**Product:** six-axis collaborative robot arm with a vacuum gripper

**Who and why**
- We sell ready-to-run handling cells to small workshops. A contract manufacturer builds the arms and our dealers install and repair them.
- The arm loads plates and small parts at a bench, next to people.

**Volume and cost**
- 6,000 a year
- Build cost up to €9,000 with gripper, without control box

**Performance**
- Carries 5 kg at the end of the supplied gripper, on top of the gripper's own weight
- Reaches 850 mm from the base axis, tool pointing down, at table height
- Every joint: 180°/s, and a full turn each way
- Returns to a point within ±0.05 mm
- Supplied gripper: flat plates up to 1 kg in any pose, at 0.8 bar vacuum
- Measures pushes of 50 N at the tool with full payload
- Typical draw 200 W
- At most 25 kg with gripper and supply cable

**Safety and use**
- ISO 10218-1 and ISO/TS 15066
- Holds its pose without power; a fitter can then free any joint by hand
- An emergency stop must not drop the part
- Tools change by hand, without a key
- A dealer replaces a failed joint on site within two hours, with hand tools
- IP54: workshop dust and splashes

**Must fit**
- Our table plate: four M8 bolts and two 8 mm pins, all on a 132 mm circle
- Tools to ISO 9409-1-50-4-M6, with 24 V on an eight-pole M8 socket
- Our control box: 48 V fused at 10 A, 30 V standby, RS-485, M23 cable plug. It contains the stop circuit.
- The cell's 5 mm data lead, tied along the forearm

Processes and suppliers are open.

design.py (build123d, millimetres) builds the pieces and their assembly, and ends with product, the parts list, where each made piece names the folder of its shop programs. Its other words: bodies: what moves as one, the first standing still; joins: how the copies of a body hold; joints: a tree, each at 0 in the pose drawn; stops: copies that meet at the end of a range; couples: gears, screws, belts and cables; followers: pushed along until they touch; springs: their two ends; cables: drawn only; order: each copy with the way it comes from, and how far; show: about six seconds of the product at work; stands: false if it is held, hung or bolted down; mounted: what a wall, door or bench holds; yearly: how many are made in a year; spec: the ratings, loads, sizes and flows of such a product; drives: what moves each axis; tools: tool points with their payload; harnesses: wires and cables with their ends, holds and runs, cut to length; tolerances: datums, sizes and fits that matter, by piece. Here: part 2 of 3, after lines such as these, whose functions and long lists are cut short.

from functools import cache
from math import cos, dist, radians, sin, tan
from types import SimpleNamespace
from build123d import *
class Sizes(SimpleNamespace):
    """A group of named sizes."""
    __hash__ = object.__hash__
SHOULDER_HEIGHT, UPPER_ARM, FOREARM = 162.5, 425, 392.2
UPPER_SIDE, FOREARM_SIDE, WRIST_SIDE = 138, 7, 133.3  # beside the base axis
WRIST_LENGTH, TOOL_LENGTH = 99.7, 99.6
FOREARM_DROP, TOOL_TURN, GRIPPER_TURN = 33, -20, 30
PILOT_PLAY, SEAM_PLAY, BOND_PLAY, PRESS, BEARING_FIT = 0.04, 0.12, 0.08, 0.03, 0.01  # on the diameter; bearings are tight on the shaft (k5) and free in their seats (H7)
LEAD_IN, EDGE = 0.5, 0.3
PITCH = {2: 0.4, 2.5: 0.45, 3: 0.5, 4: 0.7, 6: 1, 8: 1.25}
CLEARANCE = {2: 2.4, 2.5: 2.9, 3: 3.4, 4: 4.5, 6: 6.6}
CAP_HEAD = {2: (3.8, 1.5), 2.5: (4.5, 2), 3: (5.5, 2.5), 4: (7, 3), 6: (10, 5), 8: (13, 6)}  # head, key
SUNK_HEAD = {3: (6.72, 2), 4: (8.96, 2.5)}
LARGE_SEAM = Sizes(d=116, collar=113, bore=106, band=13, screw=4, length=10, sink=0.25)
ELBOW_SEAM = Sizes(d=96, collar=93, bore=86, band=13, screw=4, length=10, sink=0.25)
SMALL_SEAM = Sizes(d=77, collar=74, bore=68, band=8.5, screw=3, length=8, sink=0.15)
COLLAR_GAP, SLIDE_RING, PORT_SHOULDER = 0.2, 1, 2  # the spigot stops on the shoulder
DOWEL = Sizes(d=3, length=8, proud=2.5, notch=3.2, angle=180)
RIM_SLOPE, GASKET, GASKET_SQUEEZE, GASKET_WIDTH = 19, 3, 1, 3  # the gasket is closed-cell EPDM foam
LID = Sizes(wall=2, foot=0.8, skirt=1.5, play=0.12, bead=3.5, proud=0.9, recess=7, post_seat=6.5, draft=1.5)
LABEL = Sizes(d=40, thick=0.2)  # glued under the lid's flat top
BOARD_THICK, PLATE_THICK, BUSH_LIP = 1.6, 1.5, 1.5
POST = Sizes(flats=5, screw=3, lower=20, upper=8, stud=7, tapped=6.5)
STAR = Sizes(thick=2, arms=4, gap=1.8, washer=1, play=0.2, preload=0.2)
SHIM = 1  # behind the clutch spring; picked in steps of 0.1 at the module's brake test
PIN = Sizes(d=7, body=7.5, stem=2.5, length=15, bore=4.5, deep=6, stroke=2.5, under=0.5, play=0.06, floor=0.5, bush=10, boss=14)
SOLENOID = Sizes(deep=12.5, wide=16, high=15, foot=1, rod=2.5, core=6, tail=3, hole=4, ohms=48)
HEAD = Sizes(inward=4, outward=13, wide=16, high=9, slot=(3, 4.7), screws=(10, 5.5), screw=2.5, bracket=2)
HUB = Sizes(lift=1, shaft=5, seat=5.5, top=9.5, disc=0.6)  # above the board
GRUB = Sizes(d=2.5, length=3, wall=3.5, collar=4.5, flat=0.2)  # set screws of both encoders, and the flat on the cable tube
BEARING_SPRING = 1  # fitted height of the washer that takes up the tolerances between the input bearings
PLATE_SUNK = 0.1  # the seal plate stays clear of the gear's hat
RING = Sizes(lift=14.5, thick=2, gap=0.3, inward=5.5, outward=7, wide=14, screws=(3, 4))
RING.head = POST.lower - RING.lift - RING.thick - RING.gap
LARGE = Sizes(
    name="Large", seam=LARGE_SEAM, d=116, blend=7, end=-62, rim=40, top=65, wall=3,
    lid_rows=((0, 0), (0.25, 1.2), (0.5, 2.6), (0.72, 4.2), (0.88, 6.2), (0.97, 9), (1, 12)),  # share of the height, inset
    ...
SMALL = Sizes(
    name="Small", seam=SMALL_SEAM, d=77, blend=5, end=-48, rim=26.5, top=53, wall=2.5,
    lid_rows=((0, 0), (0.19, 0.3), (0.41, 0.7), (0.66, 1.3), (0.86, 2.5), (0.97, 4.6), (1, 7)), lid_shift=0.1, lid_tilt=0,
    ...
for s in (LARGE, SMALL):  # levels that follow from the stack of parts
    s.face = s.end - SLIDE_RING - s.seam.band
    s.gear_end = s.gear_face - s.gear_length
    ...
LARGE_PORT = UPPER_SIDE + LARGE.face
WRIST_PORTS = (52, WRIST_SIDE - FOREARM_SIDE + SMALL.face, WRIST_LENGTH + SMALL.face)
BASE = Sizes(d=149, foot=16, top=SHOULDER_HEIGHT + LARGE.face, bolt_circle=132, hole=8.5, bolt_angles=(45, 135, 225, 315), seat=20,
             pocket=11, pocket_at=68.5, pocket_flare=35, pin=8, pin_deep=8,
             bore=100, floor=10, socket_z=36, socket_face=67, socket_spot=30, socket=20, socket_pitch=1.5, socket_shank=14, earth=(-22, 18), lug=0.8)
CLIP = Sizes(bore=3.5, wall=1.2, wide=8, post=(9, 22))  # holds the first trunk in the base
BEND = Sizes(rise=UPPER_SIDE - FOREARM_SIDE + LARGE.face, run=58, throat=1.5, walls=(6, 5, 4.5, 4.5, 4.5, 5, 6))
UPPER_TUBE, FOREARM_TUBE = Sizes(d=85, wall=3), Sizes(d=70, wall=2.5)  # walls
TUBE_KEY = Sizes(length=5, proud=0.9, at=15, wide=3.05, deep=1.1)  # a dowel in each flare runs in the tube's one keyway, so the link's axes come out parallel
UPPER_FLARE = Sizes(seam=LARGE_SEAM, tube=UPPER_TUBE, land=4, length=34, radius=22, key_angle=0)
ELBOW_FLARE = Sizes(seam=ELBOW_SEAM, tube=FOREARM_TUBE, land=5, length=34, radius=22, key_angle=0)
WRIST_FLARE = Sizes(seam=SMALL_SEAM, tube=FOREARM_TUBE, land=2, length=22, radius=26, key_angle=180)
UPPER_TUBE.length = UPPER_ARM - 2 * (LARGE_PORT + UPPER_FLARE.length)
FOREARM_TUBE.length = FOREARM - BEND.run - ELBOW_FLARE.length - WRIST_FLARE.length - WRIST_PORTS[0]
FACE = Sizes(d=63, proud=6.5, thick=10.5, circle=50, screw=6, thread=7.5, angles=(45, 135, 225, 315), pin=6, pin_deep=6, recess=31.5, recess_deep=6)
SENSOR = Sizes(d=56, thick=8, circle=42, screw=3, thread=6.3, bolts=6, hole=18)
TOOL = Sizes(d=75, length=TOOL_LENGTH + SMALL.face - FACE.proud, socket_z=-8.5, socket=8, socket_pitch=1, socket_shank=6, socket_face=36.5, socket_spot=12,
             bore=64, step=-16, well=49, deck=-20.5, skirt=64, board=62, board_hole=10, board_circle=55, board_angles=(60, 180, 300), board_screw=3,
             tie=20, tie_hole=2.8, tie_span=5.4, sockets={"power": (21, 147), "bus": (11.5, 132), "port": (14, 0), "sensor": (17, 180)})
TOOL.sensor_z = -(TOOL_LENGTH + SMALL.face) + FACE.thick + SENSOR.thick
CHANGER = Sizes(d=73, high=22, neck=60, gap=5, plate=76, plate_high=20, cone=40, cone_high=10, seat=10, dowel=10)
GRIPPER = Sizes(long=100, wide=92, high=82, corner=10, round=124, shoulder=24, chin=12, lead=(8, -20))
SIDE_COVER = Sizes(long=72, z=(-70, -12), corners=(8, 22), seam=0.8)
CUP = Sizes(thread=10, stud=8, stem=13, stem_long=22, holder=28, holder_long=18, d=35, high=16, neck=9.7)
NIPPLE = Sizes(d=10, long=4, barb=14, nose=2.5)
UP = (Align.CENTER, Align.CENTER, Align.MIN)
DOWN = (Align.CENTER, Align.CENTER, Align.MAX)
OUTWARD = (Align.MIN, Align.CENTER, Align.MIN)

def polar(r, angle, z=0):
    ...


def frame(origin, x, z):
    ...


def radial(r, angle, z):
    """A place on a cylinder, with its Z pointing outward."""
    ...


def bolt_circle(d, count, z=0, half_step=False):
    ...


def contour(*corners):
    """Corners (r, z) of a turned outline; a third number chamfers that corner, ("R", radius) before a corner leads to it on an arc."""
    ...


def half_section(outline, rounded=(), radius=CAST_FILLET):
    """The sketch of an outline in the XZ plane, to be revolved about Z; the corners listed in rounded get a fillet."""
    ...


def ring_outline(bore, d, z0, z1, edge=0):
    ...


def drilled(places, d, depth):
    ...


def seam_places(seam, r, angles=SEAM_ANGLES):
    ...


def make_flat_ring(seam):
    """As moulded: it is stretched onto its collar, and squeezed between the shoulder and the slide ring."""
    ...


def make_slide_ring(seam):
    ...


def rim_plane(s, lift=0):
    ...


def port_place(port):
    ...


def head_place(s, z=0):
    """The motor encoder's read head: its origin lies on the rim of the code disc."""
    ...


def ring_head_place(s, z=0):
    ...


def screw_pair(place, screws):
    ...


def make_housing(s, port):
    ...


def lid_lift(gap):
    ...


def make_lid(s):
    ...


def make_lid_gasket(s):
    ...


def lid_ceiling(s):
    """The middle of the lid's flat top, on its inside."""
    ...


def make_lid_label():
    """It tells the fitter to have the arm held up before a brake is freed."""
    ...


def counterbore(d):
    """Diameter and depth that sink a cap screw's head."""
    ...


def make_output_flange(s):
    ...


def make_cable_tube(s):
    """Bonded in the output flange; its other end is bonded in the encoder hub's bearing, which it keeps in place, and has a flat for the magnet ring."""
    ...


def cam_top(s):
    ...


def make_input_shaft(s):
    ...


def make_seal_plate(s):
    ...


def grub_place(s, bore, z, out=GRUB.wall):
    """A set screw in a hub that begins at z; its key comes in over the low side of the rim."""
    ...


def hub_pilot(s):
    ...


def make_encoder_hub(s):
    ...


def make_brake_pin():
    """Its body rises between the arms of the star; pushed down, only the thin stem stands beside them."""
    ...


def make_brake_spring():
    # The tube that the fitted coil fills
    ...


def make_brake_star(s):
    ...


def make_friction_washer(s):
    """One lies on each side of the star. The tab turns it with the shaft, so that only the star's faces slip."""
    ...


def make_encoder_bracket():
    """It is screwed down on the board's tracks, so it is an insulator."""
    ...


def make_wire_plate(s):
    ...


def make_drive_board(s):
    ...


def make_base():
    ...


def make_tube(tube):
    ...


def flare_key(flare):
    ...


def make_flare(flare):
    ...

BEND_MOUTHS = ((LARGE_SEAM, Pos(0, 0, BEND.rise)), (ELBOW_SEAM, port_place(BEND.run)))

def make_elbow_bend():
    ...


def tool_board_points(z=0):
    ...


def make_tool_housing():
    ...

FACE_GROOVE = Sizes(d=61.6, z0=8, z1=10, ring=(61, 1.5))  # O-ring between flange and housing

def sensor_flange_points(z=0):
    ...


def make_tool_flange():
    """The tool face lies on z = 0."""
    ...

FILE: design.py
def tool_tie_points():
    """The last trunk is tied down through these two holes."""
    return [(0, TOOL.tie + side * TOOL.tie_span / 2, 0) for side in (1, -1)]


def make_tool_board():
    with BuildPart() as board:
        with BuildSketch():
            Circle(TOOL.board / 2)
            Circle(TOOL.board_hole / 2, mode=Mode.SUBTRACT)
        extrude(amount=BOARD_THICK)
        with Locations(*tool_board_points()):
            Hole(3.2 / 2)
        with Locations(*tool_tie_points()):
            Hole(TOOL.tie_hole / 2)
    return board.part


# ================================================================ bought: gear unit, motor, bearings, seals
def make_flexspline(s):
    # Hat, diaphragm and thin cup; round and without its teeth
    r, rim, top = s.cup / 2, s.race / 2 - 1, s.gear_face
    with BuildPart() as hat:
        revolve(half_section(contour((r, s.gear_end + 0.5), (r + 0.6, s.gear_end + 0.5), (r + 0.6, top - 1.4), (rim, top - 1.4), (rim, top - s.hat), (s.gear / 2, top - s.hat),
                                     (s.gear / 2, top, EDGE), (s.seal_plate[0] / 2 - 1.5, top), (s.seal_plate[0] / 2 - 1.5, top - 0.8), (r, top - 0.8))), Axis.Z)
        drilled(bolt_circle(s.gear_circle, s.bolts, top), CLEARANCE[s.screw], s.hat)
    return hat.part


def make_roller_outer_ring(s):
    with BuildPart() as ring:
        revolve(half_section(ring_outline(s.race + 0.1, s.gear, s.gear_face - s.stack, s.gear_face - s.hat, EDGE)), Axis.Z)
        drilled(bolt_circle(s.gear_circle, s.bolts, s.gear_face), CLEARANCE[s.screw], s.stack)
    return ring.part


def make_roller_inner_ring(s):
    face = s.gear_end + s.spline_width
    with BuildPart() as ring:
        revolve(half_section(ring_outline(s.cup + 4, s.race, face, s.gear_face - s.hat - 0.5, EDGE)), Axis.Z)
        drilled(bolt_circle(s.flange_circle, s.flange_bolts, face + 2.5 * s.screw, True), s.screw, 2.5 * s.screw)
    return ring.part


def make_circular_spline(s):
    with BuildPart() as ring:
        revolve(half_section(ring_outline(s.cup + 1.4, s.spline, s.gear_end, s.gear_end + s.spline_width, EDGE)), Axis.Z)
        drilled(bolt_circle(s.flange_circle, s.flange_bolts, s.gear_end + s.spline_width, True), CLEARANCE[s.screw], s.spline_width)
    return ring.part


def make_wave_generator(s):
    bore, r, low, high = (s.cam_seat - PRESS) / 2, s.cup / 2 - 0.1, s.gear_end + 0.5, s.gear_end + s.spline_width
    with BuildPart() as cam:
        revolve(half_section(contour((bore, low), (r, low, EDGE), (r, high, EDGE), (bore + 4, high), (bore + 4, cam_top(s)), (bore, cam_top(s), EDGE))), Axis.Z)
    return cam.part


def make_stator(s):
    (low, high), r, bore = s.stack_z, s.stator / 2, s.stator_bore / 2
    with BuildPart() as stator:
        revolve(half_section(ring_outline(2 * bore, 2 * r, low, high, EDGE)), Axis.Z)
        revolve(half_section(ring_outline(2 * bore + 2, 2 * r - 4.5, low - s.end_turn, high + s.end_turn, 1.2)), Axis.Z)  # potted end turns
    return stator.part


def make_ring(bore, d, thick, edge=0):
    """Rotor, shaft seal, washer, wave spring, bush or code disc."""
    with BuildPart() as ring:
        revolve(half_section(ring_outline(bore, d, 0, thick, edge)), Axis.Z)
    return ring.part


def make_bearing_ring(size, inner_ring, inner):
    # The row of balls is drawn as a bead on the inner ring that runs in the outer ring's groove
    (bore, outside, width), r = size, inner_ring / 2 + (0 if inner else 0.05)
    seat, middle = (bore if inner else outside) / 2, width / 2
    with BuildPart() as ring:
        revolve(half_section(contour((seat, 0, EDGE), (r, 0), (r, middle - 1), (r + 1, middle), (r, middle + 1), (r, width), (seat, width, EDGE))), Axis.Z)
    return ring.part


def make_magnet_ring(s):
    """It slides on the cable tube, and is set to its read head with a feeler gauge."""
    bore = (s.tube + BEARING_FIT) / 2
    with BuildPart() as ring:
        revolve(half_section(contour((bore, -GRUB.collar, EDGE), (bore + GRUB.wall, -GRUB.collar), (bore + GRUB.wall, 0), (s.ring / 2, 0), (s.ring / 2, RING.thick, 0.2), (bore, RING.thick))), Axis.Z)
        drilled([grub_place(s, 2 * bore, -GRUB.collar)], GRUB.d, GRUB.wall + 1)
    return ring.part


def make_o_ring(bore, cord):
    with BuildPart() as ring:
        Torus((bore + cord) / 2, cord / 2)
    return ring.part


def make_retaining_ring(groove, edge, thick):
    # A spiral ring has no lugs; its two turns are drawn as one
    bore, d = sorted((groove, edge))
    with BuildPart() as clip:
        with BuildSketch():
            Circle(d / 2)
            Circle(bore / 2, mode=Mode.SUBTRACT)
            Rectangle(d, 3, align=(Align.MIN, Align.CENTER), mode=Mode.SUBTRACT)
        extrude(amount=thick)
    return clip.part


# ================================================================ bought: brake solenoid, encoders, posts, bush, screws
def make_solenoid_foot():
    # Without its three solder pins
    with BuildPart() as foot:
        with BuildSketch():
            RectangleRounded(SOLENOID.deep, SOLENOID.wide, 1)
            Circle(SOLENOID.hole / 2, mode=Mode.SUBTRACT)
        extrude(amount=SOLENOID.foot)
    return foot.part


def make_solenoid():
    with BuildPart() as coil:
        Box(SOLENOID.deep, SOLENOID.wide, SOLENOID.high, align=UP)
        fillet(coil.edges().filter_by(Axis.Z), 1.5)
        Hole(SOLENOID.rod / 2 + 0.05)
        drilled([(0, 0, SOLENOID.high - 2)], SOLENOID.core + 0.1, SOLENOID.high - 4)
    return coil.part


def make_solenoid_plunger():
    """Drawn pulled in: the brake is released."""
    reach = LARGE.board_top + SOLENOID.foot - LARGE.pin_z - PIN.length
    with BuildPart() as plunger:
        with Locations((0, 0, -reach)):
            Cylinder(SOLENOID.rod / 2, reach + SOLENOID.high + SOLENOID.tail, align=UP)
        with Locations((0, 0, SOLENOID.high - 2 - PIN.stroke)):
            Cylinder(SOLENOID.core / 2, SOLENOID.high - 4 - PIN.stroke, align=DOWN)
    return plunger.part


def make_read_head():
    with BuildPart() as head:
        with Locations((-HEAD.inward + 2, 0)):
            Box(HEAD.inward - 2 + HEAD.outward, HEAD.wide, HEAD.high, align=OUTWARD)
        chamfer(head.edges().filter_by(Axis.Z), 1)
        with Locations((-HEAD.inward, 0, HEAD.slot[0])):
            Box(HEAD.inward + 1, HEAD.wide, HEAD.slot[1] - HEAD.slot[0], align=OUTWARD, mode=Mode.SUBTRACT)
        drilled(screw_pair(Pos(0, 0, HEAD.high), HEAD.screws), CLEARANCE[HEAD.screw], HEAD.high)
    return head.part


def make_ring_head():
    """It hangs under the wire plate, over the magnet ring."""
    with BuildPart() as head:
        with Locations((-RING.inward, 0, -RING.head)):
            Box(RING.inward + RING.outward, RING.wide, RING.head, align=OUTWARD)
        drilled(screw_pair(Location(), RING.screws), 2, RING.head)
    return head.part


def make_post(length):
    with BuildPart() as post:
        with BuildSketch():
            RegularPolygon(POST.flats / 2, 6, major_radius=False)
        extrude(amount=length)
        Cylinder(POST.screw / 2, POST.stud, align=DOWN)
        drilled([(0, 0, length)], POST.screw, POST.tapped)
    return post.part


def make_wire_bush(s):
    with BuildPart() as bush:
        revolve(half_section(ring_outline(s.bush.bore, s.bush.d, -BUSH_LIP, PLATE_THICK + BUSH_LIP, 0.7)), Axis.Z)
        revolve(half_section(ring_outline(s.bush.neck, s.bush.d + 1, 0, PLATE_THICK)), Axis.Z, mode=Mode.SUBTRACT)
    return bush.part


def make_cable_clip():
    """A P-clip: the origin lies under its screw hole, the eye toward -X."""
    r, eye = CLIP.bore / 2 + CLIP.wall, -CLIP.post[0]
    with BuildPart() as clip:
        with BuildSketch(Plane.XZ):
            with Locations((eye, 0)):
                Rectangle(CLIP.wide / 2 - eye, 2 * CLIP.wall, align=(Align.MIN, Align.MIN))
            with Locations((eye, r)):
                Circle(r)
                Circle(CLIP.bore / 2, mode=Mode.SUBTRACT)
        extrude(amount=CLIP.wide / 2, both=True)
        Hole(CLEARANCE[POST.screw] / 2)
    return clip.part


def key_socket(key, z):
    with BuildSketch(Plane.XY.offset(z)) as sketch:
        RegularPolygon(key / 2, 6, major_radius=False)
    return sketch.sketch


@cache
def make_cap_screw(d, length):
    head, key = CAP_HEAD[d]
    with BuildPart() as screw:
        revolve(half_section(contour((0, -length), (d / 2, -length, d / 10), (d / 2, 0), (head / 2, 0), (head / 2, d, d / 10), (0, d))), Axis.Z)
        extrude(key_socket(key, d), -0.55 * d, mode=Mode.SUBTRACT)
    return screw.part


@cache
def make_sunk_screw(d, length):
    head, key = SUNK_HEAD[d]
    with BuildPart() as screw:
        revolve(half_section(contour((0, -length), (d / 2, -length, d / 10), (d / 2, (d - head) / 2), (head / 2, 0), (0, 0))), Axis.Z)
        extrude(key_socket(key, 0), -0.44 * d, mode=Mode.SUBTRACT)
    return screw.part


def make_set_screw(d, length):
    with BuildPart() as screw:
        Cylinder(d / 2, length, align=DOWN)
        extrude(key_socket(d / 2, 0), -d / 2, mode=Mode.SUBTRACT)
    return screw.part


def make_dowel(d=DOWEL.d, length=DOWEL.length):
    with BuildPart() as dowel:
        Cylinder(d / 2, length, align=UP)
        chamfer(dowel.edges().filter_by(GeomType.CIRCLE), EDGE)
    return dowel.part


# ================================================================ bought: sockets, force sensor, changer, gripper
def make_socket(thread, shank, flats, nut, nose, nose_length):
    """A round panel socket: threaded shank below z = 0, hexagon and coupling nose above."""
    with BuildPart() as socket:
        with BuildSketch():
            RegularPolygon(flats / 2, 6, major_radius=False)
        extrude(amount=nut)
        Cylinder(thread / 2, shank, align=DOWN)
        Cylinder(nose / 2, nut + nose_length, align=UP)
        drilled([(0, 0, nut + nose_length)], 0.75 * nose, 0.7 * nose_length)
    return socket.part


PLUG = Sizes(start=3, nut=10, grip=22, length=31)


def make_tool_plug():
    with BuildPart() as plug:
        revolve(half_section(contour((4, 0), (5.2, 0, EDGE), (5.2, PLUG.nut), (4.6, PLUG.nut), (4.6, PLUG.grip), (3, PLUG.length), (0, PLUG.length), (0, 6), (4, 6))), Axis.Z)
    return plug.part


def make_force_sensor():
    with BuildPart() as sensor:
        Cylinder(SENSOR.d / 2, SENSOR.thick, align=UP)
        chamfer(sensor.edges().filter_by(GeomType.CIRCLE), LEAD_IN)
        drilled(bolt_circle(SENSOR.circle, SENSOR.bolts, SENSOR.thick), SENSOR.screw, 6.5)
        drilled(sensor_flange_points(SENSOR.thick), CLEARANCE[SENSOR.screw], SENSOR.thick)
        drilled(sensor_flange_points(SENSOR.thick), *counterbore(SENSOR.screw))
    return sensor.part


def face_points(z=0):
    return [polar(FACE.circle / 2, a, z) for a in FACE.angles]


def make_changer_head():
    """Robot side of the hand-worked tool changer, with its locking lever; it hangs from z = 0."""
    with BuildPart() as head:
        Cylinder(CHANGER.d / 2, CHANGER.high, align=DOWN)
        chamfer(head.edges().filter_by(GeomType.CIRCLE), 2)
        Cylinder((FACE.recess - PILOT_PLAY) / 2, 3, align=UP)
        with BuildSketch(Plane.XZ) as lever:
            Polygon((-34, -2), (-52, -2), (-52, -14), (-42, -25), (-38, -25), (-38, -18), (-34, -18), align=None)
            fillet(lever.vertices().group_by(Axis.X)[0], 3)
        extrude(amount=9, both=True)
        drilled([(0, 0, CHANGER.cone_high - CHANGER.high + 1)], CHANGER.cone - 4, CHANGER.high)
        drilled(face_points(), CLEARANCE[FACE.screw], CHANGER.high)
        drilled(face_points(-CHANGER.seat), counterbore(FACE.screw)[0], CHANGER.high)
        drilled([(FACE.circle / 2, 0, 0)], FACE.pin, CHANGER.dowel / 2)
    return head.part


def make_changer_plate():
    """Tool side of the changer; it stands on the gripper at z = 0."""
    top = CHANGER.plate_high + CHANGER.gap
    with BuildPart() as plate:
        Cylinder(CHANGER.plate / 2, CHANGER.plate_high, align=UP)
        chamfer(plate.edges().filter_by(GeomType.CIRCLE), 1.5)
        with PolarLocations(CHANGER.plate / 2 + 2, 12, 15):  # grip flutes
            Cylinder(3.5, CHANGER.plate_high, align=UP, mode=Mode.SUBTRACT)
        Cylinder(CHANGER.neck / 2 + 2, top, align=UP)
        Cylinder(CHANGER.cone / 2 - 2, top + CHANGER.cone_high, align=UP)
        drilled(face_points(top), CLEARANCE[FACE.screw], top)
        drilled(face_points(top), counterbore(FACE.screw)[0], top - 8)
    return plate.part


def side_cover_seam():
    low, high = SIDE_COVER.z
    with BuildSketch() as seam:
        with Locations((0, low)):
            Rectangle(SIDE_COVER.long, high - low, align=(Align.CENTER, Align.MIN))
        for end, radius in zip((0, -1), SIDE_COVER.corners):
            fillet(seam.vertices().group_by(Axis.Y)[end], radius)
        offset(amount=-SIDE_COVER.seam, mode=Mode.SUBTRACT)
    return seam.sketch


def make_gripper():
    """Pump, valves and pressure sensor in a moulded shell; it hangs from z = 0."""
    r, low = GRIPPER.round / 2, -GRIPPER.high
    with BuildPart() as shell:
        Box(GRIPPER.long, GRIPPER.wide, GRIPPER.high, align=DOWN)
        fillet(shell.edges().filter_by(Axis.Z), GRIPPER.corner)
        revolve(half_section(contour((0, low), (r - GRIPPER.chin, low), ("R", -3 * GRIPPER.chin), (r, low + 2 * GRIPPER.chin), (r, -GRIPPER.shoulder),
                                     ("R", -GRIPPER.shoulder - 4), (r - GRIPPER.shoulder, 0), (0, 0))), Axis.Z, mode=Mode.INTERSECT)
        for side in (1, -1):
            extrude(Plane.XZ.offset(side * GRIPPER.wide / 2) * side_cover_seam(), SIDE_COVER.seam, both=True, mode=Mode.SUBTRACT)
        drilled(face_points(), FACE.screw, 10)
        drilled([(0, 0, low + CUP.stud + 2)], CUP.thread, CUP.stud + 2)
        with Locations(DISPLAY):
            Box(DISPLAY_SIZE[0], DISPLAY_SIZE[1], 2, align=DOWN, mode=Mode.SUBTRACT)
            with Locations((18, 0), (8, -18), (8, -36), (4, 20), (-4, 20)):  # three lamps and two keys
                Cylinder(2.5, 1, align=UP)
        drilled([EXHAUST], 6, 7)
    return shell.part


DISPLAY_SIZE = (18, 24)


def make_display():
    with BuildPart() as window:
        Box(*DISPLAY_SIZE, 4)
    return window.part


def make_silencer():
    with BuildPart() as silencer:
        revolve(half_section(contour((0, -6), (3, -6), (3, 0), (6, 0), (6, 12, 1.5), (0, 12))), Axis.Z)
    return silencer.part


def make_cup_holder():
    stem, r, neck, end = CUP.stem / 2, CUP.holder / 2, -CUP.stem_long, -CUP.stem_long - CUP.holder_long
    barb, tip = end - NIPPLE.long, end - NIPPLE.long - NIPPLE.nose
    with BuildPart() as holder:
        revolve(half_section(contour((2, tip), (NIPPLE.d / 2 - LEAD_IN, tip), (NIPPLE.barb / 2, barb - LEAD_IN), (NIPPLE.barb / 2, barb), (NIPPLE.d / 2, barb), (NIPPLE.d / 2, end),
                                     (r, end, 2), (r, neck, 4), (stem, neck), (stem, 0), (CUP.thread / 2, 0), (CUP.thread / 2, CUP.stud), (2, CUP.stud))), Axis.Z)
    return holder.part


def make_suction_cup():
    """Its neck is stretched over the holder's barb and hangs on it."""
    with BuildPart() as cup:
        revolve(half_section(contour((CUP.neck / 2, 0), (12, 0), (13, -5), (CUP.d / 2, -CUP.high), (CUP.d / 2 - 1.2, -CUP.high), (10, -7),
                                     (NIPPLE.barb / 2, -NIPPLE.long - NIPPLE.nose), (NIPPLE.barb / 2, -NIPPLE.long), (CUP.neck / 2, -NIPPLE.long))), Axis.Z)
    return cup.part


LEAD_D, STRAP = 5, Sizes(thick=1.2, wide=6, skew=50)
STRAP_EYE = Pos(FOREARM_TUBE.d / 2 + STRAP.thick + LEAD_D / 2 + 0.5, 0) * Rot(STRAP.skew, 0, 0)


def make_lead_strap():
    # The slanting eye takes the cell's own data lead, which can't follow the arm's whole range and is left out like the table
    with BuildPart() as strap:
        revolve(half_section(ring_outline(FOREARM_TUBE.d, FOREARM_TUBE.d + 2 * STRAP.thick, -STRAP.wide / 2, STRAP.wide / 2)), Axis.Z)
        with Locations(STRAP_EYE):
            Cylinder(LEAD_D / 2 + STRAP.thick, STRAP.wide)
            Cylinder(LEAD_D / 2, STRAP.wide, mode=Mode.SUBTRACT)
    return strap.part


# ================================================================ where everything stands
BASE_SOCKET = radial(BASE.socket_face, 90, BASE.socket_z)
TOOL_SOCKET = radial(TOOL.socket_face, 0, TOOL.socket_z)
DISPLAY = frame((-GRIPPER.long / 2, 4, -57), (0, 0, 1), (-1, 0, 0))
EXHAUST = frame((-GRIPPER.long / 2, 24, -30), (0, 0, 1), (-1, 0, 0))
CLIP_SEAT = Pos(*CLIP.post, BASE.floor + POST.lower)
FLIP = Rot(180, 0, 0)

J1 = Pos(0, 0, SHOULDER_HEIGHT)
J2 = J1 * port_place(UPPER_SIDE)
J3 = J2 * Pos(UPPER_ARM, 0, 0) * Rot(0, 0, 180)
ELBOW = J3 * Pos(0, 0, FOREARM_SIDE - UPPER_SIDE) * Rot(0, 0, FOREARM_DROP - 90)
J4 = ELBOW * frame((FOREARM, 0, 0), (-1, 0, 0), (0, 0, -1))
J5 = J4 * Rot(0, 0, FOREARM_DROP) * frame((0, 0, FOREARM_SIDE - WRIST_SIDE), (0, 0, 1), (1, 0, 0))
J6 = J5 * frame((0, 0, -WRIST_LENGTH), (0, 0, 1), (0, 1, 0))
TOOL_SEAM = J6 * Pos(0, 0, SMALL.face) * Rot(0, 0, TOOL_TURN - 90)
TOOL_FACE = TOOL_SEAM * Pos(0, 0, -TOOL_LENGTH - SMALL.face)
GRIPPER_TOP = TOOL_FACE * Pos(0, 0, -CHANGER.high - CHANGER.gap - CHANGER.plate_high) * Rot(0, 0, GRIPPER_TURN)
CUP_SEAT = GRIPPER_TOP * Pos(0, 0, -GRIPPER.high - CUP.stem_long - CUP.holder_long)
STRAPS = [ELBOW * frame((x, 0, 0), (0, -1, 0), (1, 0, 0)) for x in (BEND.run + ELBOW_FLARE.length + 4, FOREARM - WRIST_PORTS[0] - WRIST_FLARE.length - 4)]

# Each module: its place, the collar that its output flange sits in, and the links that carry its housing and its output
MODULES = [
    Sizes(name="base", s=LARGE, at=J1, collar=Pos(0, 0, BASE.top), housing="Large housing-1", carrier="shoulder link", output="foot"),
    Sizes(name="shoulder", s=LARGE, at=J2, collar=J1 * port_place(LARGE_PORT), housing="Large housing-2", carrier="upper arm", output="shoulder link"),
    Sizes(name="elbow", s=LARGE, at=J3, collar=ELBOW * BEND_MOUTHS[0][1], housing="Large housing-3", carrier="upper arm", output="forearm"),
    Sizes(name="wrist 1", s=SMALL, at=J4, collar=J5 * port_place(WRIST_PORTS[1]), housing="Wrist 1 housing-1", carrier="forearm", output="wrist 1 link"),
    Sizes(name="wrist 2", s=SMALL, at=J5, collar=J6 * port_place(WRIST_PORTS[2]), housing="Wrist 2 housing-1", carrier="wrist 1 link", output="wrist 2 link"),
    Sizes(name="wrist 3", s=SMALL, at=J6, collar=TOOL_SEAM, housing="Wrist 3 housing-1", carrier="wrist 2 link", output="tool")]
for k, m in enumerate(MODULES):
    m.index, m.out = k, m.collar * Pos(0, 0, -m.s.face)
BIG, LITTLE = MODULES[:3], MODULES[3:]

# The ten seams, those with M4 screws first: sizes, place, link
TUBE_SEAMS = [J2 * port_place(LARGE_PORT), J3 * port_place(LARGE_PORT), ELBOW * BEND_MOUTHS[1][1], J4 * port_place(WRIST_PORTS[0])]
TUBE_KEYS = [place * flare_key(flare) for place, flare in zip(TUBE_SEAMS, (UPPER_FLARE, UPPER_FLARE, ELBOW_FLARE, WRIST_FLARE))]
SEAMS = [*[(LARGE_SEAM, m.collar, m.output) for m in BIG], (LARGE_SEAM, TUBE_SEAMS[0], "upper arm"), (LARGE_SEAM, TUBE_SEAMS[1], "upper arm"),
         (ELBOW_SEAM, TUBE_SEAMS[2], "forearm"), (SMALL_SEAM, TUBE_SEAMS[3], "forearm"), *[(SMALL_SEAM, m.collar, m.output) for m in LITTLE]]


def lift(z):
    return Pos(0, 0, z)


@cache
def sized_pieces(s):
    """The pieces that come in a large and a small size: what they turn with, their shape, and their places in the module."""
    bore, outside, width = s.bearing_size
    here, bearings, keyed = [Location()], [lift(s.front_z), lift(s.rear_z)], Rot(0, 0, s.key_angle)
    bearing, tube_bearing = (s.bearing_size, s.inner_ring), (s.tube_bearing_size, s.tube_inner_ring)
    return {
        "lid": ("housing", lambda: make_lid(s), here),
        "lid gasket": ("housing", lambda: make_lid_gasket(s), [rim_plane(s, lid_lift(GASKET - GASKET_SQUEEZE)).location * Pos(-0.2, 0, -GASKET)]),
        "stator": ("housing", lambda: make_stator(s), here),
        "rotor": ("rotor", lambda: make_ring(s.rotor_seat, s.stator_bore - 1, s.stack_z[1] - s.stack_z[0], LEAD_IN), [lift(s.stack_z[0])]),
        "input shaft": ("rotor", lambda: make_input_shaft(s), [keyed]),
        "bearing inner ring": ("rotor", lambda: make_bearing_ring(*bearing, True), bearings),
        "front bearing outer ring": ("output", lambda: make_bearing_ring(*bearing, False), bearings[:1]),
        "bearing spring": ("output", lambda: make_ring(s.lip - 1, outside - 0.5, BEARING_SPRING + STAR.preload), [lift(s.front_z - BEARING_SPRING)]),  # waves
        "rear bearing outer ring": ("housing", lambda: make_bearing_ring(*bearing, False), bearings[1:]),
        "bore circlip": ("housing", lambda: make_retaining_ring(*s.bore_ring), [lift(s.rear_z - s.bore_ring[2])]),
        "seal plate": ("housing", lambda: make_seal_plate(s), [lift(s.gear_face + PLATE_SUNK)]),
        "shaft seal": ("housing", lambda: make_ring(*s.seal, EDGE), [lift(s.gear_face + PLATE_SUNK - s.seal[2])]),
        "flexspline": ("housing", lambda: make_flexspline(s), here),
        "roller outer ring": ("housing", lambda: make_roller_outer_ring(s), here),
        "roller inner ring": ("output", lambda: make_roller_inner_ring(s), here),
        "circular spline": ("output", lambda: make_circular_spline(s), here),
        "wave generator": ("rotor", lambda: make_wave_generator(s), here),
        "gear screw": ("housing", lambda: make_cap_screw(s.screw, s.gear_screw), [Pos(p) * FLIP for p in bolt_circle(s.gear_circle, s.bolts, s.gear_face - s.stack)]),
        "O-ring": ("output", lambda: make_o_ring(*s.o_ring), [lift(s.gear_end - 0.4 * s.o_ring[1])]),
        "output flange": ("output", lambda: make_output_flange(s), here),
        "flange screw": ("output", lambda: make_cap_screw(s.screw, s.flange_screw), [Pos(p) * FLIP for p in bolt_circle(s.flange_circle, s.flange_bolts, s.face + counterbore(s.screw)[1], True)]),
        "cable tube": ("ring", lambda: make_cable_tube(s), [keyed]),
        "tube bearing inner ring": ("output", lambda: make_bearing_ring(*tube_bearing, True), [lift(s.board_top + HUB.seat)]),
        "tube bearing outer ring": ("rotor", lambda: make_bearing_ring(*tube_bearing, False), [lift(s.board_top + HUB.seat)]),
        "slide ring": ("output", lambda: make_slide_ring(s.seam), [lift(s.end - SLIDE_RING)]),
        "circlip": ("rotor", lambda: make_retaining_ring(*s.circlip), [lift(s.clip_z), lift(s.top_clip_z)]),
        "friction washer": ("rotor", lambda: make_friction_washer(s), [keyed * lift(z - STAR.washer) for z in (s.star_z, s.clutch_z)]),
        "brake star": ("star", lambda: make_brake_star(s), [lift(s.star_z) * Rot(0, 0, s.pin_at[1] + 180 / STAR.arms)]),
        "clutch spring": ("rotor", lambda: make_ring(bore + 0.5, s.washer, s.clutch.fitted), [lift(s.clutch_z)]),  # the ring that the fitted waves fill
        "clutch shim": ("rotor", lambda: make_ring(bore + STAR.play, s.washer, SHIM), [lift(s.top_clip_z - SHIM)]),
        "drive board": ("housing", lambda: make_drive_board(s), [lift(s.board_z)]),
        "encoder hub": ("rotor", lambda: make_encoder_hub(s), [lift(s.board_top)]),
        "code disc": ("rotor", lambda: make_ring(hub_pilot(s), s.disc, HUB.disc), [lift(s.board_top + HUB.seat)]),
        "magnet ring": ("ring", lambda: make_magnet_ring(s), [lift(s.board_top + RING.lift)]),
        "wire plate": ("housing", lambda: make_wire_plate(s), [lift(s.plate_z)]),
        "wire bush": ("housing", lambda: make_wire_bush(s), [lift(s.plate_z)])}


@cache
def shared_pieces(s):
    """The pieces that are the same in all six modules."""
    pin, coil, plate_top = [Pos(polar(*s.pin_at, s.pin_z))], [Rot(0, 0, s.pin_at[1]) * Pos(s.pin_at[0], 0, s.board_top + SOLENOID.foot)], s.plate_z + PLATE_THICK
    head_z = s.board_top + HEAD.bracket
    posts = lambda z: [Rot(0, 0, a) * Pos(s.post_circle / 2, 0, z) * Rot(0, 0, 30) for a in s.post_angles]
    return {
        "Grease plug": ("output", lambda: make_set_screw(3, 6), [Pos(s.grease, 0, s.face + LEAD_IN) * FLIP]),
        "Hub set screw": ("rotor", lambda: make_set_screw(GRUB.d, GRUB.length), [grub_place(s, 2 * s.key_floor, s.board_top + HUB.lift, GRUB.length)]),
        "Ring set screw": ("ring", lambda: make_set_screw(GRUB.d, GRUB.length), [grub_place(s, s.tube - 2 * GRUB.flat, s.collar_z, GRUB.length)]),
        "Brake bush": ("housing", lambda: make_ring(PIN.d, PIN.bush + PRESS, PIN.body + PIN.floor, EDGE), [pin[0] * lift(-PIN.floor)]),
        "Brake spring": ("housing", make_brake_spring, [pin[0] * lift(-PIN.floor)]),
        "Brake pin": ("brake", make_brake_pin, pin),
        "Brake solenoid": ("housing", make_solenoid, coil),
        "Solenoid foot": ("housing", make_solenoid_foot, [coil[0] * lift(-SOLENOID.foot)]),
        "Solenoid plunger": ("plunger", make_solenoid_plunger, coil),
        "Encoder bracket": ("housing", make_encoder_bracket, [head_place(s, s.board_top)]),
        "Motor read head": ("housing", make_read_head, [head_place(s, head_z)]),
        "Read head screw": ("housing", lambda: make_cap_screw(HEAD.screw, 18), [Pos(p) for p in screw_pair(head_place(s, head_z + HEAD.high), HEAD.screws)]),
        "Output read head": ("housing", make_ring_head, [ring_head_place(s, s.plate_z)]),
        "Output head screw": ("housing", lambda: make_cap_screw(2, 4), [Pos(p) for p in screw_pair(ring_head_place(s, plate_top), RING.screws)]),
        "Board post": ("housing", lambda: make_post(POST.lower), posts(s.board_top)),
        "Lid post": ("housing", lambda: make_post(POST.upper), posts(plate_top)),
        "Lid screw": ("housing", lambda: make_cap_screw(POST.screw, 6), posts(s.lid_seat + LID.wall)),
        "Lid label": ("housing", make_lid_label, [lid_ceiling(s)])}


def module_pieces(s):
    return {**{f"{s.name} {name}": entry for name, entry in sized_pieces(s).items()}, **shared_pieces(s)}


def fitted(name):
    """Every copy of a module's piece, from the base outward."""
    users = [(m, module_pieces(m.s)[name]) for m in MODULES if name in module_pieces(m.s)]
    piece = users[0][1][1]()
    return [(m.out if side == "output" else m.at) * place * piece for m, (side, _, places) in users for place in places]


def at_each(places, piece):
    return [place * piece for place in places]


def seam_screws(seams):
    return [place * p * make_sunk_screw(seam.screw, seam.length) for seam, place, _ in seams for p in seam_places(seam, seam.collar / 2 - seam.sink)]


if __name__ == "__main__":
    assembly = Compound(children=[
        Location() * make_base(),  # Base-1
        BASE_SOCKET * make_socket(BASE.socket, BASE.socket_shank, 24, 5, 23, 16),  # Base socket-1
        Pos(*BASE.earth, BASE.floor) * make_ring(4.3, 8, BASE.lug),  # Earth washer-1
        Pos(*BASE.earth, BASE.floor + 2 * BASE.lug) * make_cap_screw(4, 6),  # Earth screw-1
        CLIP_SEAT * lift(-POST.lower) * make_post(POST.lower),  # Clip post-1
        CLIP_SEAT * make_cable_clip(),  # Cable clip-1
        CLIP_SEAT * lift(2 * CLIP.wall) * make_cap_screw(POST.screw, 8),  # Clip screw-1
        *at_each([m.at for m in BIG], make_housing(LARGE, LARGE_PORT)),  # Large housing
        J4 * make_housing(SMALL, WRIST_PORTS[0]),  # Wrist 1 housing-1
        J5 * make_housing(SMALL, WRIST_PORTS[1]),  # Wrist 2 housing-1
        J6 * make_housing(SMALL, WRIST_PORTS[2]),  # Wrist 3 housing-1
        TUBE_SEAMS[0] * lift(UPPER_FLARE.length) * make_tube(UPPER_TUBE),  # Upper tube-1
        *at_each(TUBE_SEAMS[:2], make_flare(UPPER_FLARE)),  # Upper flare
        ELBOW * make_elbow_bend(),  # Elbow bend-1
        TUBE_SEAMS[2] * make_flare(ELBOW_FLARE),  # Elbow flare-1
        TUBE_SEAMS[2] * lift(ELBOW_FLARE.length) * make_tube(FOREARM_TUBE),  # Forearm tube-1
        TUBE_SEAMS[3] * make_flare(WRIST_FLARE),  # Wrist flare-1
        *at_each([place * lift(TUBE_KEY.proud - TUBE_KEY.length) for place in TUBE_KEYS], make_dowel(length=TUBE_KEY.length)),  # Tube dowel
        *seam_screws(SEAMS[:6]),  # Large seam screw
        *seam_screws(SEAMS[6:]),  # Small seam screw
        *at_each([place * seam_places(seam, seam.bore / 2 + DOWEL.proud - DOWEL.length, [DOWEL.angle])[0] for seam, place, _ in SEAMS], make_dowel()),  # Seam dowel
        *at_each([place for _, place, _ in SEAMS[:5]], make_flat_ring(LARGE_SEAM)),  # Large flat ring
        SEAMS[5][1] * make_flat_ring(ELBOW_SEAM),  # Elbow flat ring-1
        *at_each([place for _, place, _ in SEAMS[6:]], make_flat_ring(SMALL_SEAM)),  # Small flat ring
        *fitted("Large lid"),  # Large lid
        *fitted("Large lid gasket"),  # Large lid gasket
        *fitted("Large stator"),  # Large stator
        *fitted("Large rotor"),  # Large rotor
        *fitted("Large input shaft"),  # Large input shaft
        *fitted("Large bearing inner ring"),  # Large bearing inner ring
        *fitted("Large front bearing outer ring"),  # Large front bearing outer ring
        *fitted("Large rear bearing outer ring"),  # Large rear bearing outer ring
        *fitted("Large seal plate"),  # Large seal plate
        *fitted("Large shaft seal"),  # Large shaft seal
        *fitted("Large flexspline"),  # Large flexspline
        *fitted("Large roller outer ring"),  # Large roller outer ring
        *fitted("Large roller inner ring"),  # Large roller inner ring
        *fitted("Large circular spline"),  # Large circular spline
        *fitted("Large wave generator"),  # Large wave generator
        *fitted("Large gear screw"),  # Large gear screw
        *fitted("Large O-ring"),  # Large O-ring
        *fitted("Large output flange"),  # Large output flange
        *fitted("Large flange screw"),  # Large flange screw
        *fitted("Large cable tube"),  # Large cable tube
        *fitted("Large slide ring"),  # Large slide ring
        *fitted("Large circlip"),  # Large circlip
        *fitted("Large friction washer"),  # Large friction washer
        *fitted("Large brake star"),  # Large brake star
        *fitted("Large clutch spring"),  # Large clutch spring
        *fitted("Large clutch shim"),  # Large clutch shim
        *fitted("Large bearing spring"),  # Large bearing spring
        *fitted("Large drive board"),  # Large drive board
        *fitted("Large encoder hub"),  # Large encoder hub
        *fitted("Large code disc"),  # Large code disc
        *fitted("Large magnet ring"),  # Large magnet ring
        *fitted("Large wire plate"),  # Large wire plate
        *fitted("Large wire bush"),  # Large wire bush
        *fitted("Large bore circlip"),  # Large bore circlip
        *fitted("Large tube bearing inner ring"),  # Large tube bearing inner ring
        *fitted("Large tube bearing outer ring"),  # Large tube bearing outer ring
        *fitted("Small lid"),  # Small lid
        *fitted("Small lid gasket"),  # Small lid gasket
        *fitted("Small stator"),  # Small stator
        *fitted("Small rotor"),  # Small rotor
        *fitted("Small input shaft"),  # Small input shaft
        *fitted("Small bearing inner ring"),  # Small bearing inner ring
        *fitted("Small front bearing outer ring"),  # Small front bearing outer ring
        *fitted("Small rear bearing outer ring"),  # Small rear bearing outer ring
        *fitted("Small seal plate"),  # Small seal plate
        *fitted("Small shaft seal"),  # Small shaft seal
        *fitted("Small flexspline"),  # Small flexspline
        *fitted("Small roller outer ring"),  # Small roller outer ring
        *fitted("Small roller inner ring"),  # Small roller inner ring
        *fitted("Small circular spline"),  # Small circular spline
        *fitted("Small wave generator"),  # Small wave generator
        *fitted("Small gear screw"),  # Small gear screw
        *fitted("Small O-ring"),  # Small O-ring
        *fitted("Small output flange"),  # Small output flange
        *fitted("Small flange screw"),  # Small flange screw
        *fitted("Small cable tube"),  # Small cable tube
        *fitted("Small slide ring"),  # Small slide ring
        *fitted("Small circlip"),  # Small circlip
        *fitted("Small friction washer"),  # Small friction washer
        *fitted("Small brake star"),  # Small brake star
        *fitted("Small clutch spring"),  # Small clutch spring
        *fitted("Small clutch shim"),  # Small clutch shim
        *fitted("Small bearing spring"),  # Small bearing spring
        *fitted("Small drive board"),  # Small drive board
        *fitted("Small encoder hub"),  # Small encoder hub
        *fitted("Small code disc"),  # Small code disc
        *fitted("Small magnet ring"),  # Small magnet ring
        *fitted("Small wire plate"),  # Small wire plate
        *fitted("Small wire bush"),  # Small wire bush
        *fitted("Small bore circlip"),  # Small bore circlip
        *fitted("Small tube bearing inner ring"),  # Small tube bearing inner ring
        *fitted("Small tube bearing outer ring"),  # Small tube bearing outer ring
        *fitted("Grease plug"),  # Grease plug
        *fitted("Hub set screw"),  # Hub set screw
        *fitted("Ring set screw"),  # Ring set screw
        *fitted("Brake bush"),  # Brake bush
        *fitted("Brake spring"),  # Brake spring
        *fitted("Brake pin"),  # Brake pin
        *fitted("Brake solenoid"),  # Brake solenoid
        *fitted("Solenoid foot"),  # Solenoid foot
        *fitted("Solenoid plunger"),  # Solenoid plunger
        *fitted("Encoder bracket"),  # Encoder bracket
        *fitted("Motor read head"),  # Motor read head
        *fitted("Read head screw"),  # Read head screw
        *fitted("Output read head"),  # Output read head
        *fitted("Output head screw"),  # Output head screw
        *fitted("Board post"),  # Board post
        *fitted("Lid post"),  # Lid post
        *fitted("Lid screw"),  # Lid screw
        *fitted("Lid label"),  # Lid label
        TOOL_SEAM * make_tool_housing(),  # Tool housing-1
        TOOL_FACE * make_tool_flange(),  # Tool flange-1
        TOOL_FACE * lift((FACE_GROOVE.z0 + FACE_GROOVE.z1) / 2) * make_o_ring(FACE_GROOVE.ring[0] + 0.3, FACE_GROOVE.ring[1]),  # Tool O-ring-1
        TOOL_FACE * lift(FACE.thick) * make_force_sensor(),  # Force sensor-1
        *at_each([TOOL_FACE * Pos(p) for p in sensor_flange_points(FACE.thick + SENSOR.thick - counterbore(SENSOR.screw)[1])], make_cap_screw(3, 10)),  # Sensor face screw
        *at_each([TOOL_SEAM * Pos(p) for p in bolt_circle(SENSOR.circle, SENSOR.bolts, TOOL.deck)], make_cap_screw(3, 8)),  # Sensor back screw
        TOOL_SEAM * lift(TOOL.step) * make_tool_board(),  # Tool board-1
        *at_each([TOOL_SEAM * Pos(p) for p in tool_board_points(TOOL.step + BOARD_THICK)], make_cap_screw(TOOL.board_screw, 6)),  # Tool board screw
        TOOL_SEAM * TOOL_SOCKET * make_socket(TOOL.socket, TOOL.socket_shank, 10, PLUG.start, 8, 6),  # Tool socket-1
        TOOL_SEAM * TOOL_SOCKET * lift(PLUG.start) * make_tool_plug(),  # Tool plug-1
        TOOL_FACE * make_changer_head(),  # Changer head-1
        TOOL_FACE * Pos(FACE.circle / 2, 0, -CHANGER.dowel / 2) * make_dowel(FACE.pin, CHANGER.dowel),  # Changer dowel-1
        *at_each([TOOL_FACE * Pos(p) * FLIP for p in face_points(-CHANGER.seat)] + [GRIPPER_TOP * Pos(p) for p in face_points(8)], make_cap_screw(FACE.screw, 16)),  # Changer screw
        GRIPPER_TOP * make_changer_plate(),  # Changer plate-1
        GRIPPER_TOP * make_gripper(),  # Vacuum gripper-1
        GRIPPER_TOP * DISPLAY * make_display(),  # Gripper display-1
        GRIPPER_TOP * EXHAUST * make_silencer(),  # Gripper silencer-1
        GRIPPER_TOP * lift(-GRIPPER.high) * make_cup_holder(),  # Cup holder-1
        CUP_SEAT * make_suction_cup(),  # Suction cup-1
        *at_each(STRAPS, make_lead_strap()),  # Lead strap
    ])


# ================================================================ what is made and what is bought
GREY, BLUE, BRIGHT = "#77787a paint", "#a3cfdc plastic", "aluminium"
WROUGHT = "aluminium 6061-T6"
RATIO = 101  # a 100:1 gear with its flexspline held and its rigid ring as output
SOLENOID_UNIT = f"push solenoid 48 V 1 W held at 15% duty, {SOLENOID.ohms} ohm, stroke {PIN.stroke}, when hot 2 N at the start of a 50 ms pulse and 3.5 N held, on an insulating foot for board mounting"


def made(name, material, finish, **more):
    return {name: {"folder": name.lower().replace(" ", "_"), "material": material, "finish": finish, **more}}


def bought(name, what, finish=None, grams=None, **more):
    return {name: {"bought": what, **({"finish": finish} if finish else {}), **({"grams": grams} if grams else {}), **more}}

def threads(points, d, depth, male=False, pitch=None):
    return [{"male": male, "d": d, "pitch": pitch or PITCH[d], "from": list(p), "to": [p[0], p[1], p[2] - depth]} for p in points]


def module_catalogue(s, size, gear_grams, motor, motor_grams):
    n, bore, grub = s.name, s.bearing_size[0], grub_place(s, s.tube + BEARING_FIT, -GRUB.collar)
    clutch = f"nested wave spring {bore + 0.5} x {s.washer}, {s.clutch.turns} turns of {s.clutch.strip} strip, free height {s.clutch.free}, {s.clutch.newtons} N at {s.clutch.fitted} high"
    tube_bearing = "ball bearing {} ZZ C3, {} x {} x {}".format(s.tube_bearing, *s.tube_bearing_size)
    gear = f"strain wave reducer unit, hat type, high torque, size {size}, 100:1, with crossed roller bearing"
    return {
        **made(f"{n} lid", "PC-ABS", BLUE), **made(f"{n} lid gasket", "foam", "black rubber"), **made(f"{n} flat ring", "rubber NBR", "black rubber"),
        **made(f"{n} slide ring", "PTFE", "#9a9a98 plastic"), **made(f"{n} input shaft", "alloy steel 42CrMo4", "steel"),
        **made(f"{n} output flange", WROUGHT, BRIGHT), **made(f"{n} cable tube", WROUGHT, BRIGHT), **made(f"{n} seal plate", WROUGHT, BRIGHT),
        **made(f"{n} encoder hub", "free-cutting steel 11SMnPb30", "blackened steel"), **made(f"{n} brake star", "steel C45", "blackened steel"),
        **made(f"{n} wire plate", "aluminium 5052-H32", BRIGHT), **made(f"{n} drive board", "FR4", "green plastic"), **made(f"{n} friction washer", "phosphor bronze", "phosphor bronze"),
        **bought(f"{n} flexspline", gear, "steel", gear_grams[0]), **bought(f"{n} roller outer ring", gear, "steel", gear_grams[1]),
        **bought(f"{n} roller inner ring", gear, "steel", gear_grams[2], threads=threads(bolt_circle(s.flange_circle, s.flange_bolts, s.gear_end + s.spline_width, True), s.screw, -2.5 * s.screw)),
        **bought(f"{n} circular spline", gear, "blackened steel", gear_grams[3]), **bought(f"{n} wave generator", gear, "steel", gear_grams[4]),
        **bought(f"{n} stator", f"frameless servo motor {motor}", "copper", motor_grams[0]),
        **bought(f"{n} rotor", f"frameless servo motor {motor}", "blackened steel", motor_grams[1]),
        **bought(f"{n} bearing inner ring", f"BEARING {s.bearing}"), **bought(f"{n} front bearing outer ring", f"BEARING {s.bearing}"),
        **bought(f"{n} rear bearing outer ring", f"BEARING {s.bearing}"),  # both are sealed, 2RS
        **bought(f"{n} shaft seal", "radial shaft seal {} x {} x {} NBR".format(*s.seal), "black rubber", 3),
        **bought(f"{n} O-ring", "ORING {}x{}".format(*s.o_ring)),
        **bought(f"{n} gear screw", f"ISO4762 M{s.screw}x{s.gear_screw}"), **bought(f"{n} flange screw", f"ISO4762 M{s.screw}x{s.flange_screw}"),
        **bought(f"{n} seam screw", f"ISO10642 M{s.seam.screw}x{s.seam.length}"),
        **bought(f"{n} circlip", f"spiral circlip without lugs, for the groove of DIN 471 {bore} x {s.circlip[2]}", "blackened steel", 1.5 if s is LARGE else 0.7, material="spring steel", flexible=True),
        **bought(f"{n} bore circlip", f"spiral circlip without lugs, for the groove of DIN 472 {s.bearing_size[1]} x {s.bore_ring[2]}", "blackened steel", 4 if s is LARGE else 1.5, material="spring steel", flexible=True),
        **bought(f"{n} clutch spring", clutch, "steel", 7.4 if s is LARGE else 1.3, material="spring steel"),
        **bought(f"{n} clutch shim", f"shim ring {bore} x {s.washer} x {SHIM}, from a set of 0.5 to 1.5", "steel", 2.4 if s is LARGE else 1.3, material="steel"),
        **bought(f"{n} bearing spring", f"wave spring washer for a {s.bearing_size[1]} bearing seat, free height 2.5, {s.preload} N at {BEARING_SPRING} high", "steel", 0.5, material="spring steel", flexible=True),
        **bought(f"{n} tube bearing inner ring", tube_bearing, "steel", 2.5 if s is LARGE else 1.3), **bought(f"{n} tube bearing outer ring", tube_bearing, "steel", 3.4 if s is LARGE else 1.8),
        **bought(f"{n} wire bush", f"slit rubber grommet {s.bush.bore} x {s.bush.neck} x {PLATE_THICK}", "black rubber", 1 if s is LARGE else 0.5, material="rubber"),  # tight on its trunk
        **bought(f"{n} code disc", f"optical code disc {s.disc} mm", "chrome", 3 if s is LARGE else 1),
        **bought(f"{n} magnet ring", f"absolute magnetic encoder ring {s.ring} on a hub, bore {s.tube}", "blackened steel", 20 if s is LARGE else 11,
                 threads=[{"male": False, "d": GRUB.d, "pitch": PITCH[GRUB.d], "from": list(grub.position), "to": list((grub * lift(-GRUB.wall)).position)}])}


def post(name, length):
    return bought(name, f"hexagon spacer M3 x {length}, male-female", "steel", round(length / 6, 1), material="steel",
                  threads=threads([(0, 0, 0)], POST.screw, POST.stud, True) + threads([(0, 0, length)], POST.screw, POST.tapped))


GRIPPER_UNIT = "electric vacuum gripper 24 V 14.4 W 13 L/min with pump, check valve, normally closed release valve and pressure sensor"
PIECES = {
    **made("Base", WROUGHT, BRIGHT), **made("Large housing", "aluminium A380", GREY), **made("Elbow bend", "aluminium A356", GREY),
    **made("Wrist 1 housing", "aluminium A380", GREY), **made("Wrist 2 housing", "aluminium A380", GREY), **made("Wrist 3 housing", "aluminium A380", GREY),
    **made("Upper tube", "aluminium 6063-T6", BRIGHT), **made("Forearm tube", "aluminium 6063-T6", BRIGHT),
    **made("Upper flare", WROUGHT, BRIGHT), **made("Elbow flare", WROUGHT, BRIGHT), **made("Wrist flare", WROUGHT, BRIGHT),
    **made("Elbow flat ring", "rubber NBR", "black rubber"), **made("Brake pin", "alloy steel 42CrMo4", "steel"), **made("Brake spring", "spring steel", "steel"),
    **made("Encoder bracket", "PBT-GF30 V0", "black plastic"), **made("Tool housing", WROUGHT, BRIGHT), **made("Tool flange", WROUGHT, BRIGHT),
    **made("Tool board", "FR4", "green plastic"),
    **module_catalogue(LARGE, 25, (130, 420, 430, 180, 150), "76 x 26, 48 V, 1.7 N m and 11 A rated, 3200 rpm", (640, 175)),
    **module_catalogue(SMALL, 14, (55, 135, 135, 45, 40), "50 x 10, 48 V, 0.3 N m and 2.5 A rated, 3600 rpm", (115, 25)),
    **bought("Brake bush", f"hardened and ground guide bush {PIN.d} x {PIN.bush} x {PIN.body + PIN.floor:g}, 60 HRC", "steel", 2.5, material="steel"),
    **bought("Tube dowel", f"ISO2338 {DOWEL.d}x{TUBE_KEY.length}"), **post("Clip post", POST.lower), **bought("Clip screw", "ISO4762 M3x8"),
    **bought("Cable clip", f"nylon P-clip {CLIP.bore} for M3", "black plastic", 0.5, material="PA6"),
    **bought("Earth screw", "ISO4762 M4x6"), **bought("Earth washer", "serrated lock washer DIN 6798 A 4.3", "zinc steel", 0.2, material="spring steel"),  # bites through the anodising
    **bought("Hub set screw", "ISO4026 M2.5x3"), **bought("Ring set screw", "ISO4026 M2.5x3"), **bought("Changer dowel", f"ISO2338 {FACE.pin}x{CHANGER.dowel}"),
    **bought("Seam dowel", f"ISO2338 {DOWEL.d}x{DOWEL.length}"), **bought("Grease plug", "ISO4026 M3x6"),
    **bought("Read head screw", "ISO4762 M2.5x18"), **bought("Output head screw", "ISO4762 M2x4"), **bought("Lid screw", "ISO4762 M3x6"),
    **bought("Sensor face screw", "ISO4762 M3x10"), **bought("Sensor back screw", "ISO4762 M3x8"), **bought("Tool board screw", "ISO4762 M3x6"),
    **bought("Tool O-ring", "ORING {}x{}".format(*FACE_GROOVE.ring)), **bought("Changer screw", "ISO4762 M6x16"), **post("Board post", POST.lower), **post("Lid post", POST.upper),
    **bought("Lid label", f"self-adhesive polyester label {LABEL.d} mm, printed: a second person must hold the arm up at the wrist before the brake is freed", "#e8c020 plastic", 0.3),
    **bought("Brake solenoid", SOLENOID_UNIT, "zinc steel", 14, material="steel"), **bought("Solenoid foot", SOLENOID_UNIT, "black plastic", 0.4),
    **bought("Solenoid plunger", SOLENOID_UNIT, "steel", 2.4, material="steel"),
    **bought("Motor read head", "optical encoder read head 3.3 V, two channels, with lead", "#4a3a34 plastic", 4),
    **bought("Output read head", "absolute magnetic encoder read head 3.3 V, SSI, with lead", "black plastic", 3, threads=threads(screw_pair(Location(), RING.screws), 2, RING.head)),
    **bought("Base socket", "M23 panel socket, 8 poles of 8 A and earth, thread M20 x 1.5, with sealing ring and crimped leads", "chrome", 55, threads=threads([(0, 0, 0)], BASE.socket, BASE.socket_shank, True, BASE.socket_pitch)),
    **bought("Tool socket", "M8 panel socket, 8 poles, 1.5 A, with sealing ring and leads", "chrome", 5, threads=threads([(0, 0, 0)], TOOL.socket, TOOL.socket_shank, True, TOOL.socket_pitch)
             + threads([(0, 0, PLUG.start + 6)], TOOL.socket, 6, True, TOOL.socket_pitch)),
    **bought("Tool plug", "M8 cable plug, 8 poles", "black plastic", 8, threads=threads([(0, 0, 0)], TOOL.socket, -6, False, TOOL.socket_pitch)),
    **bought("Force sensor", "six-axis force and torque sensor 200 N 30 N m, bears five times that, with lead", "steel", 75, threads=threads(bolt_circle(SENSOR.circle, SENSOR.bolts, SENSOR.thick), SENSOR.screw, 6.5)),
    **bought("Changer head", "manual tool changer ISO 9409-1-50-4-M6, robot side with clamp lever", "#26262e paint", 190),
    **bought("Changer plate", "manual tool changer ISO 9409-1-50-4-M6, tool side", "#0b8fae paint", 220),
    **bought("Vacuum gripper", GRIPPER_UNIT, "#efeccb plastic", 560, threads=threads(face_points(), FACE.screw, 10) + threads([(0, 0, -GRIPPER.high)], CUP.thread, -CUP.stud - 2, False, 1)),
    **bought("Gripper display", GRIPPER_UNIT, "#6a1420 plastic", 3), **bought("Gripper silencer", GRIPPER_UNIT, "#26303a plastic", 3),
    **bought("Cup holder", "suction cup holder M10 x 1 with a barbed nipple", "#2f8792 paint", 30, threads=threads([(0, 0, CUP.stud)], CUP.thread, CUP.stud, True, 1)),
    **bought("Suction cup", f"silicone suction cup {CUP.d} mm", "#d9d9cf plastic", 5, material="silicone")}


# ================================================================ copies, links and joints
def numbered(name, first, count):
    return [f"{name}-{first + k + 1}" for k in range(count)]


def copies(m, name):
    """The copies of a module's piece in module m; a name in lower case is of a piece that comes in two sizes."""
    name = name if name in shared_pieces(m.s) else f"{m.s.name} {name}"
    counts = [len(module_pieces(other.s)[name][2]) if name in module_pieces(other.s) else 0 for other in MODULES]
    return numbered(name, sum(counts[:m.index]), counts[m.index])


def one(m, name):
    return copies(m, name)[0]


def seam_copies(k):
    """Screws, dowel and flat ring of the kth seam."""
    screws = numbered("Large seam screw", 10 * k, 10) if k < 6 else numbered("Small seam screw", 10 * (k - 6), 10)
    return screws, f"Seam dowel-{k + 1}", f"Large flat ring-{k + 1}" if k < 5 else "Elbow flat ring-1" if k == 5 else f"Small flat ring-{k - 5}"


def spot(place, x=0, y=0, z=0):
    return [round(v, 3) for v in (place * Pos(x, y, z)).position]


def way(place, x=0, y=0, z=1):
    return [round(v, 6) for v in ((place * Pos(x, y, z)).position - place.position).normalized()]


BODIES = {
    "foot": ["Base-1"], "shoulder link": [], "upper arm": ["Upper tube-1", "Upper flare-1", "Upper flare-2"],
    "forearm": ["Elbow bend-1", "Elbow flare-1", "Forearm tube-1", "Wrist flare-1", "Lead strap-1", "Lead strap-2"], "wrist 1 link": [], "wrist 2 link": [],
    "tool": [*[f"{n}-1" for n in ("Tool housing", "Tool flange", "Tool O-ring", "Force sensor", "Tool board", "Tool socket", "Tool plug", "Changer head", "Changer dowel", "Changer plate",
                                  "Vacuum gripper", "Gripper display", "Gripper silencer", "Cup holder", "Suction cup")],
             *numbered("Sensor face screw", 0, 6), *numbered("Sensor back screw", 0, 6), *numbered("Tool board screw", 0, 3), *numbered("Changer screw", 0, 8)]}
JOINS = [["Upper flare-1", "Upper tube-1", "glue"], ["Upper flare-2", "Upper tube-1", "glue"], ["Elbow flare-1", "Forearm tube-1", "glue"], ["Wrist flare-1", "Forearm tube-1", "glue"],
         ["Changer plate-1", "Changer head-1", "clamp"], ["Changer dowel-1", "Changer head-1", "press"],
         ["Suction cup-1", "Cup holder-1", "snap"], ["Lead strap-1", "Forearm tube-1", "tie"], ["Lead strap-2", "Forearm tube-1", "tie"]]
PIECES.update(bought("Lead strap", "hook-and-loop cable strap 6 wide, with an eye", "black plastic", 3, material="fabric"))
SPIGOTS = [*[one(m, "output flange") for m in BIG], "Upper flare-1", "Upper flare-2", "Elbow flare-1", "Wrist flare-1", *[one(m, "output flange") for m in LITTLE]]
for k, (_, _, link) in enumerate(SEAMS):
    screws, dowel, band = seam_copies(k)
    BODIES[link] += [*screws, dowel, band]
    JOINS += [[dowel, SPIGOTS[k], "press"]]
TUBE_DOWELS = dict(enumerate(numbered("Tube dowel", 0, len(TUBE_KEYS)), len(BIG)))  # by the seam of their flare
for k, dowel in TUBE_DOWELS.items():
    BODIES[SEAMS[k][2]].append(dowel)
    JOINS += [[dowel, SPIGOTS[k], "press"]]

AXES, INNER_JOINTS, COUPLES, DRIVES, BRAKE_DRIVES, STOPS, SPRINGS, FOLLOWERS = [], [], [], [], [], [], [], []
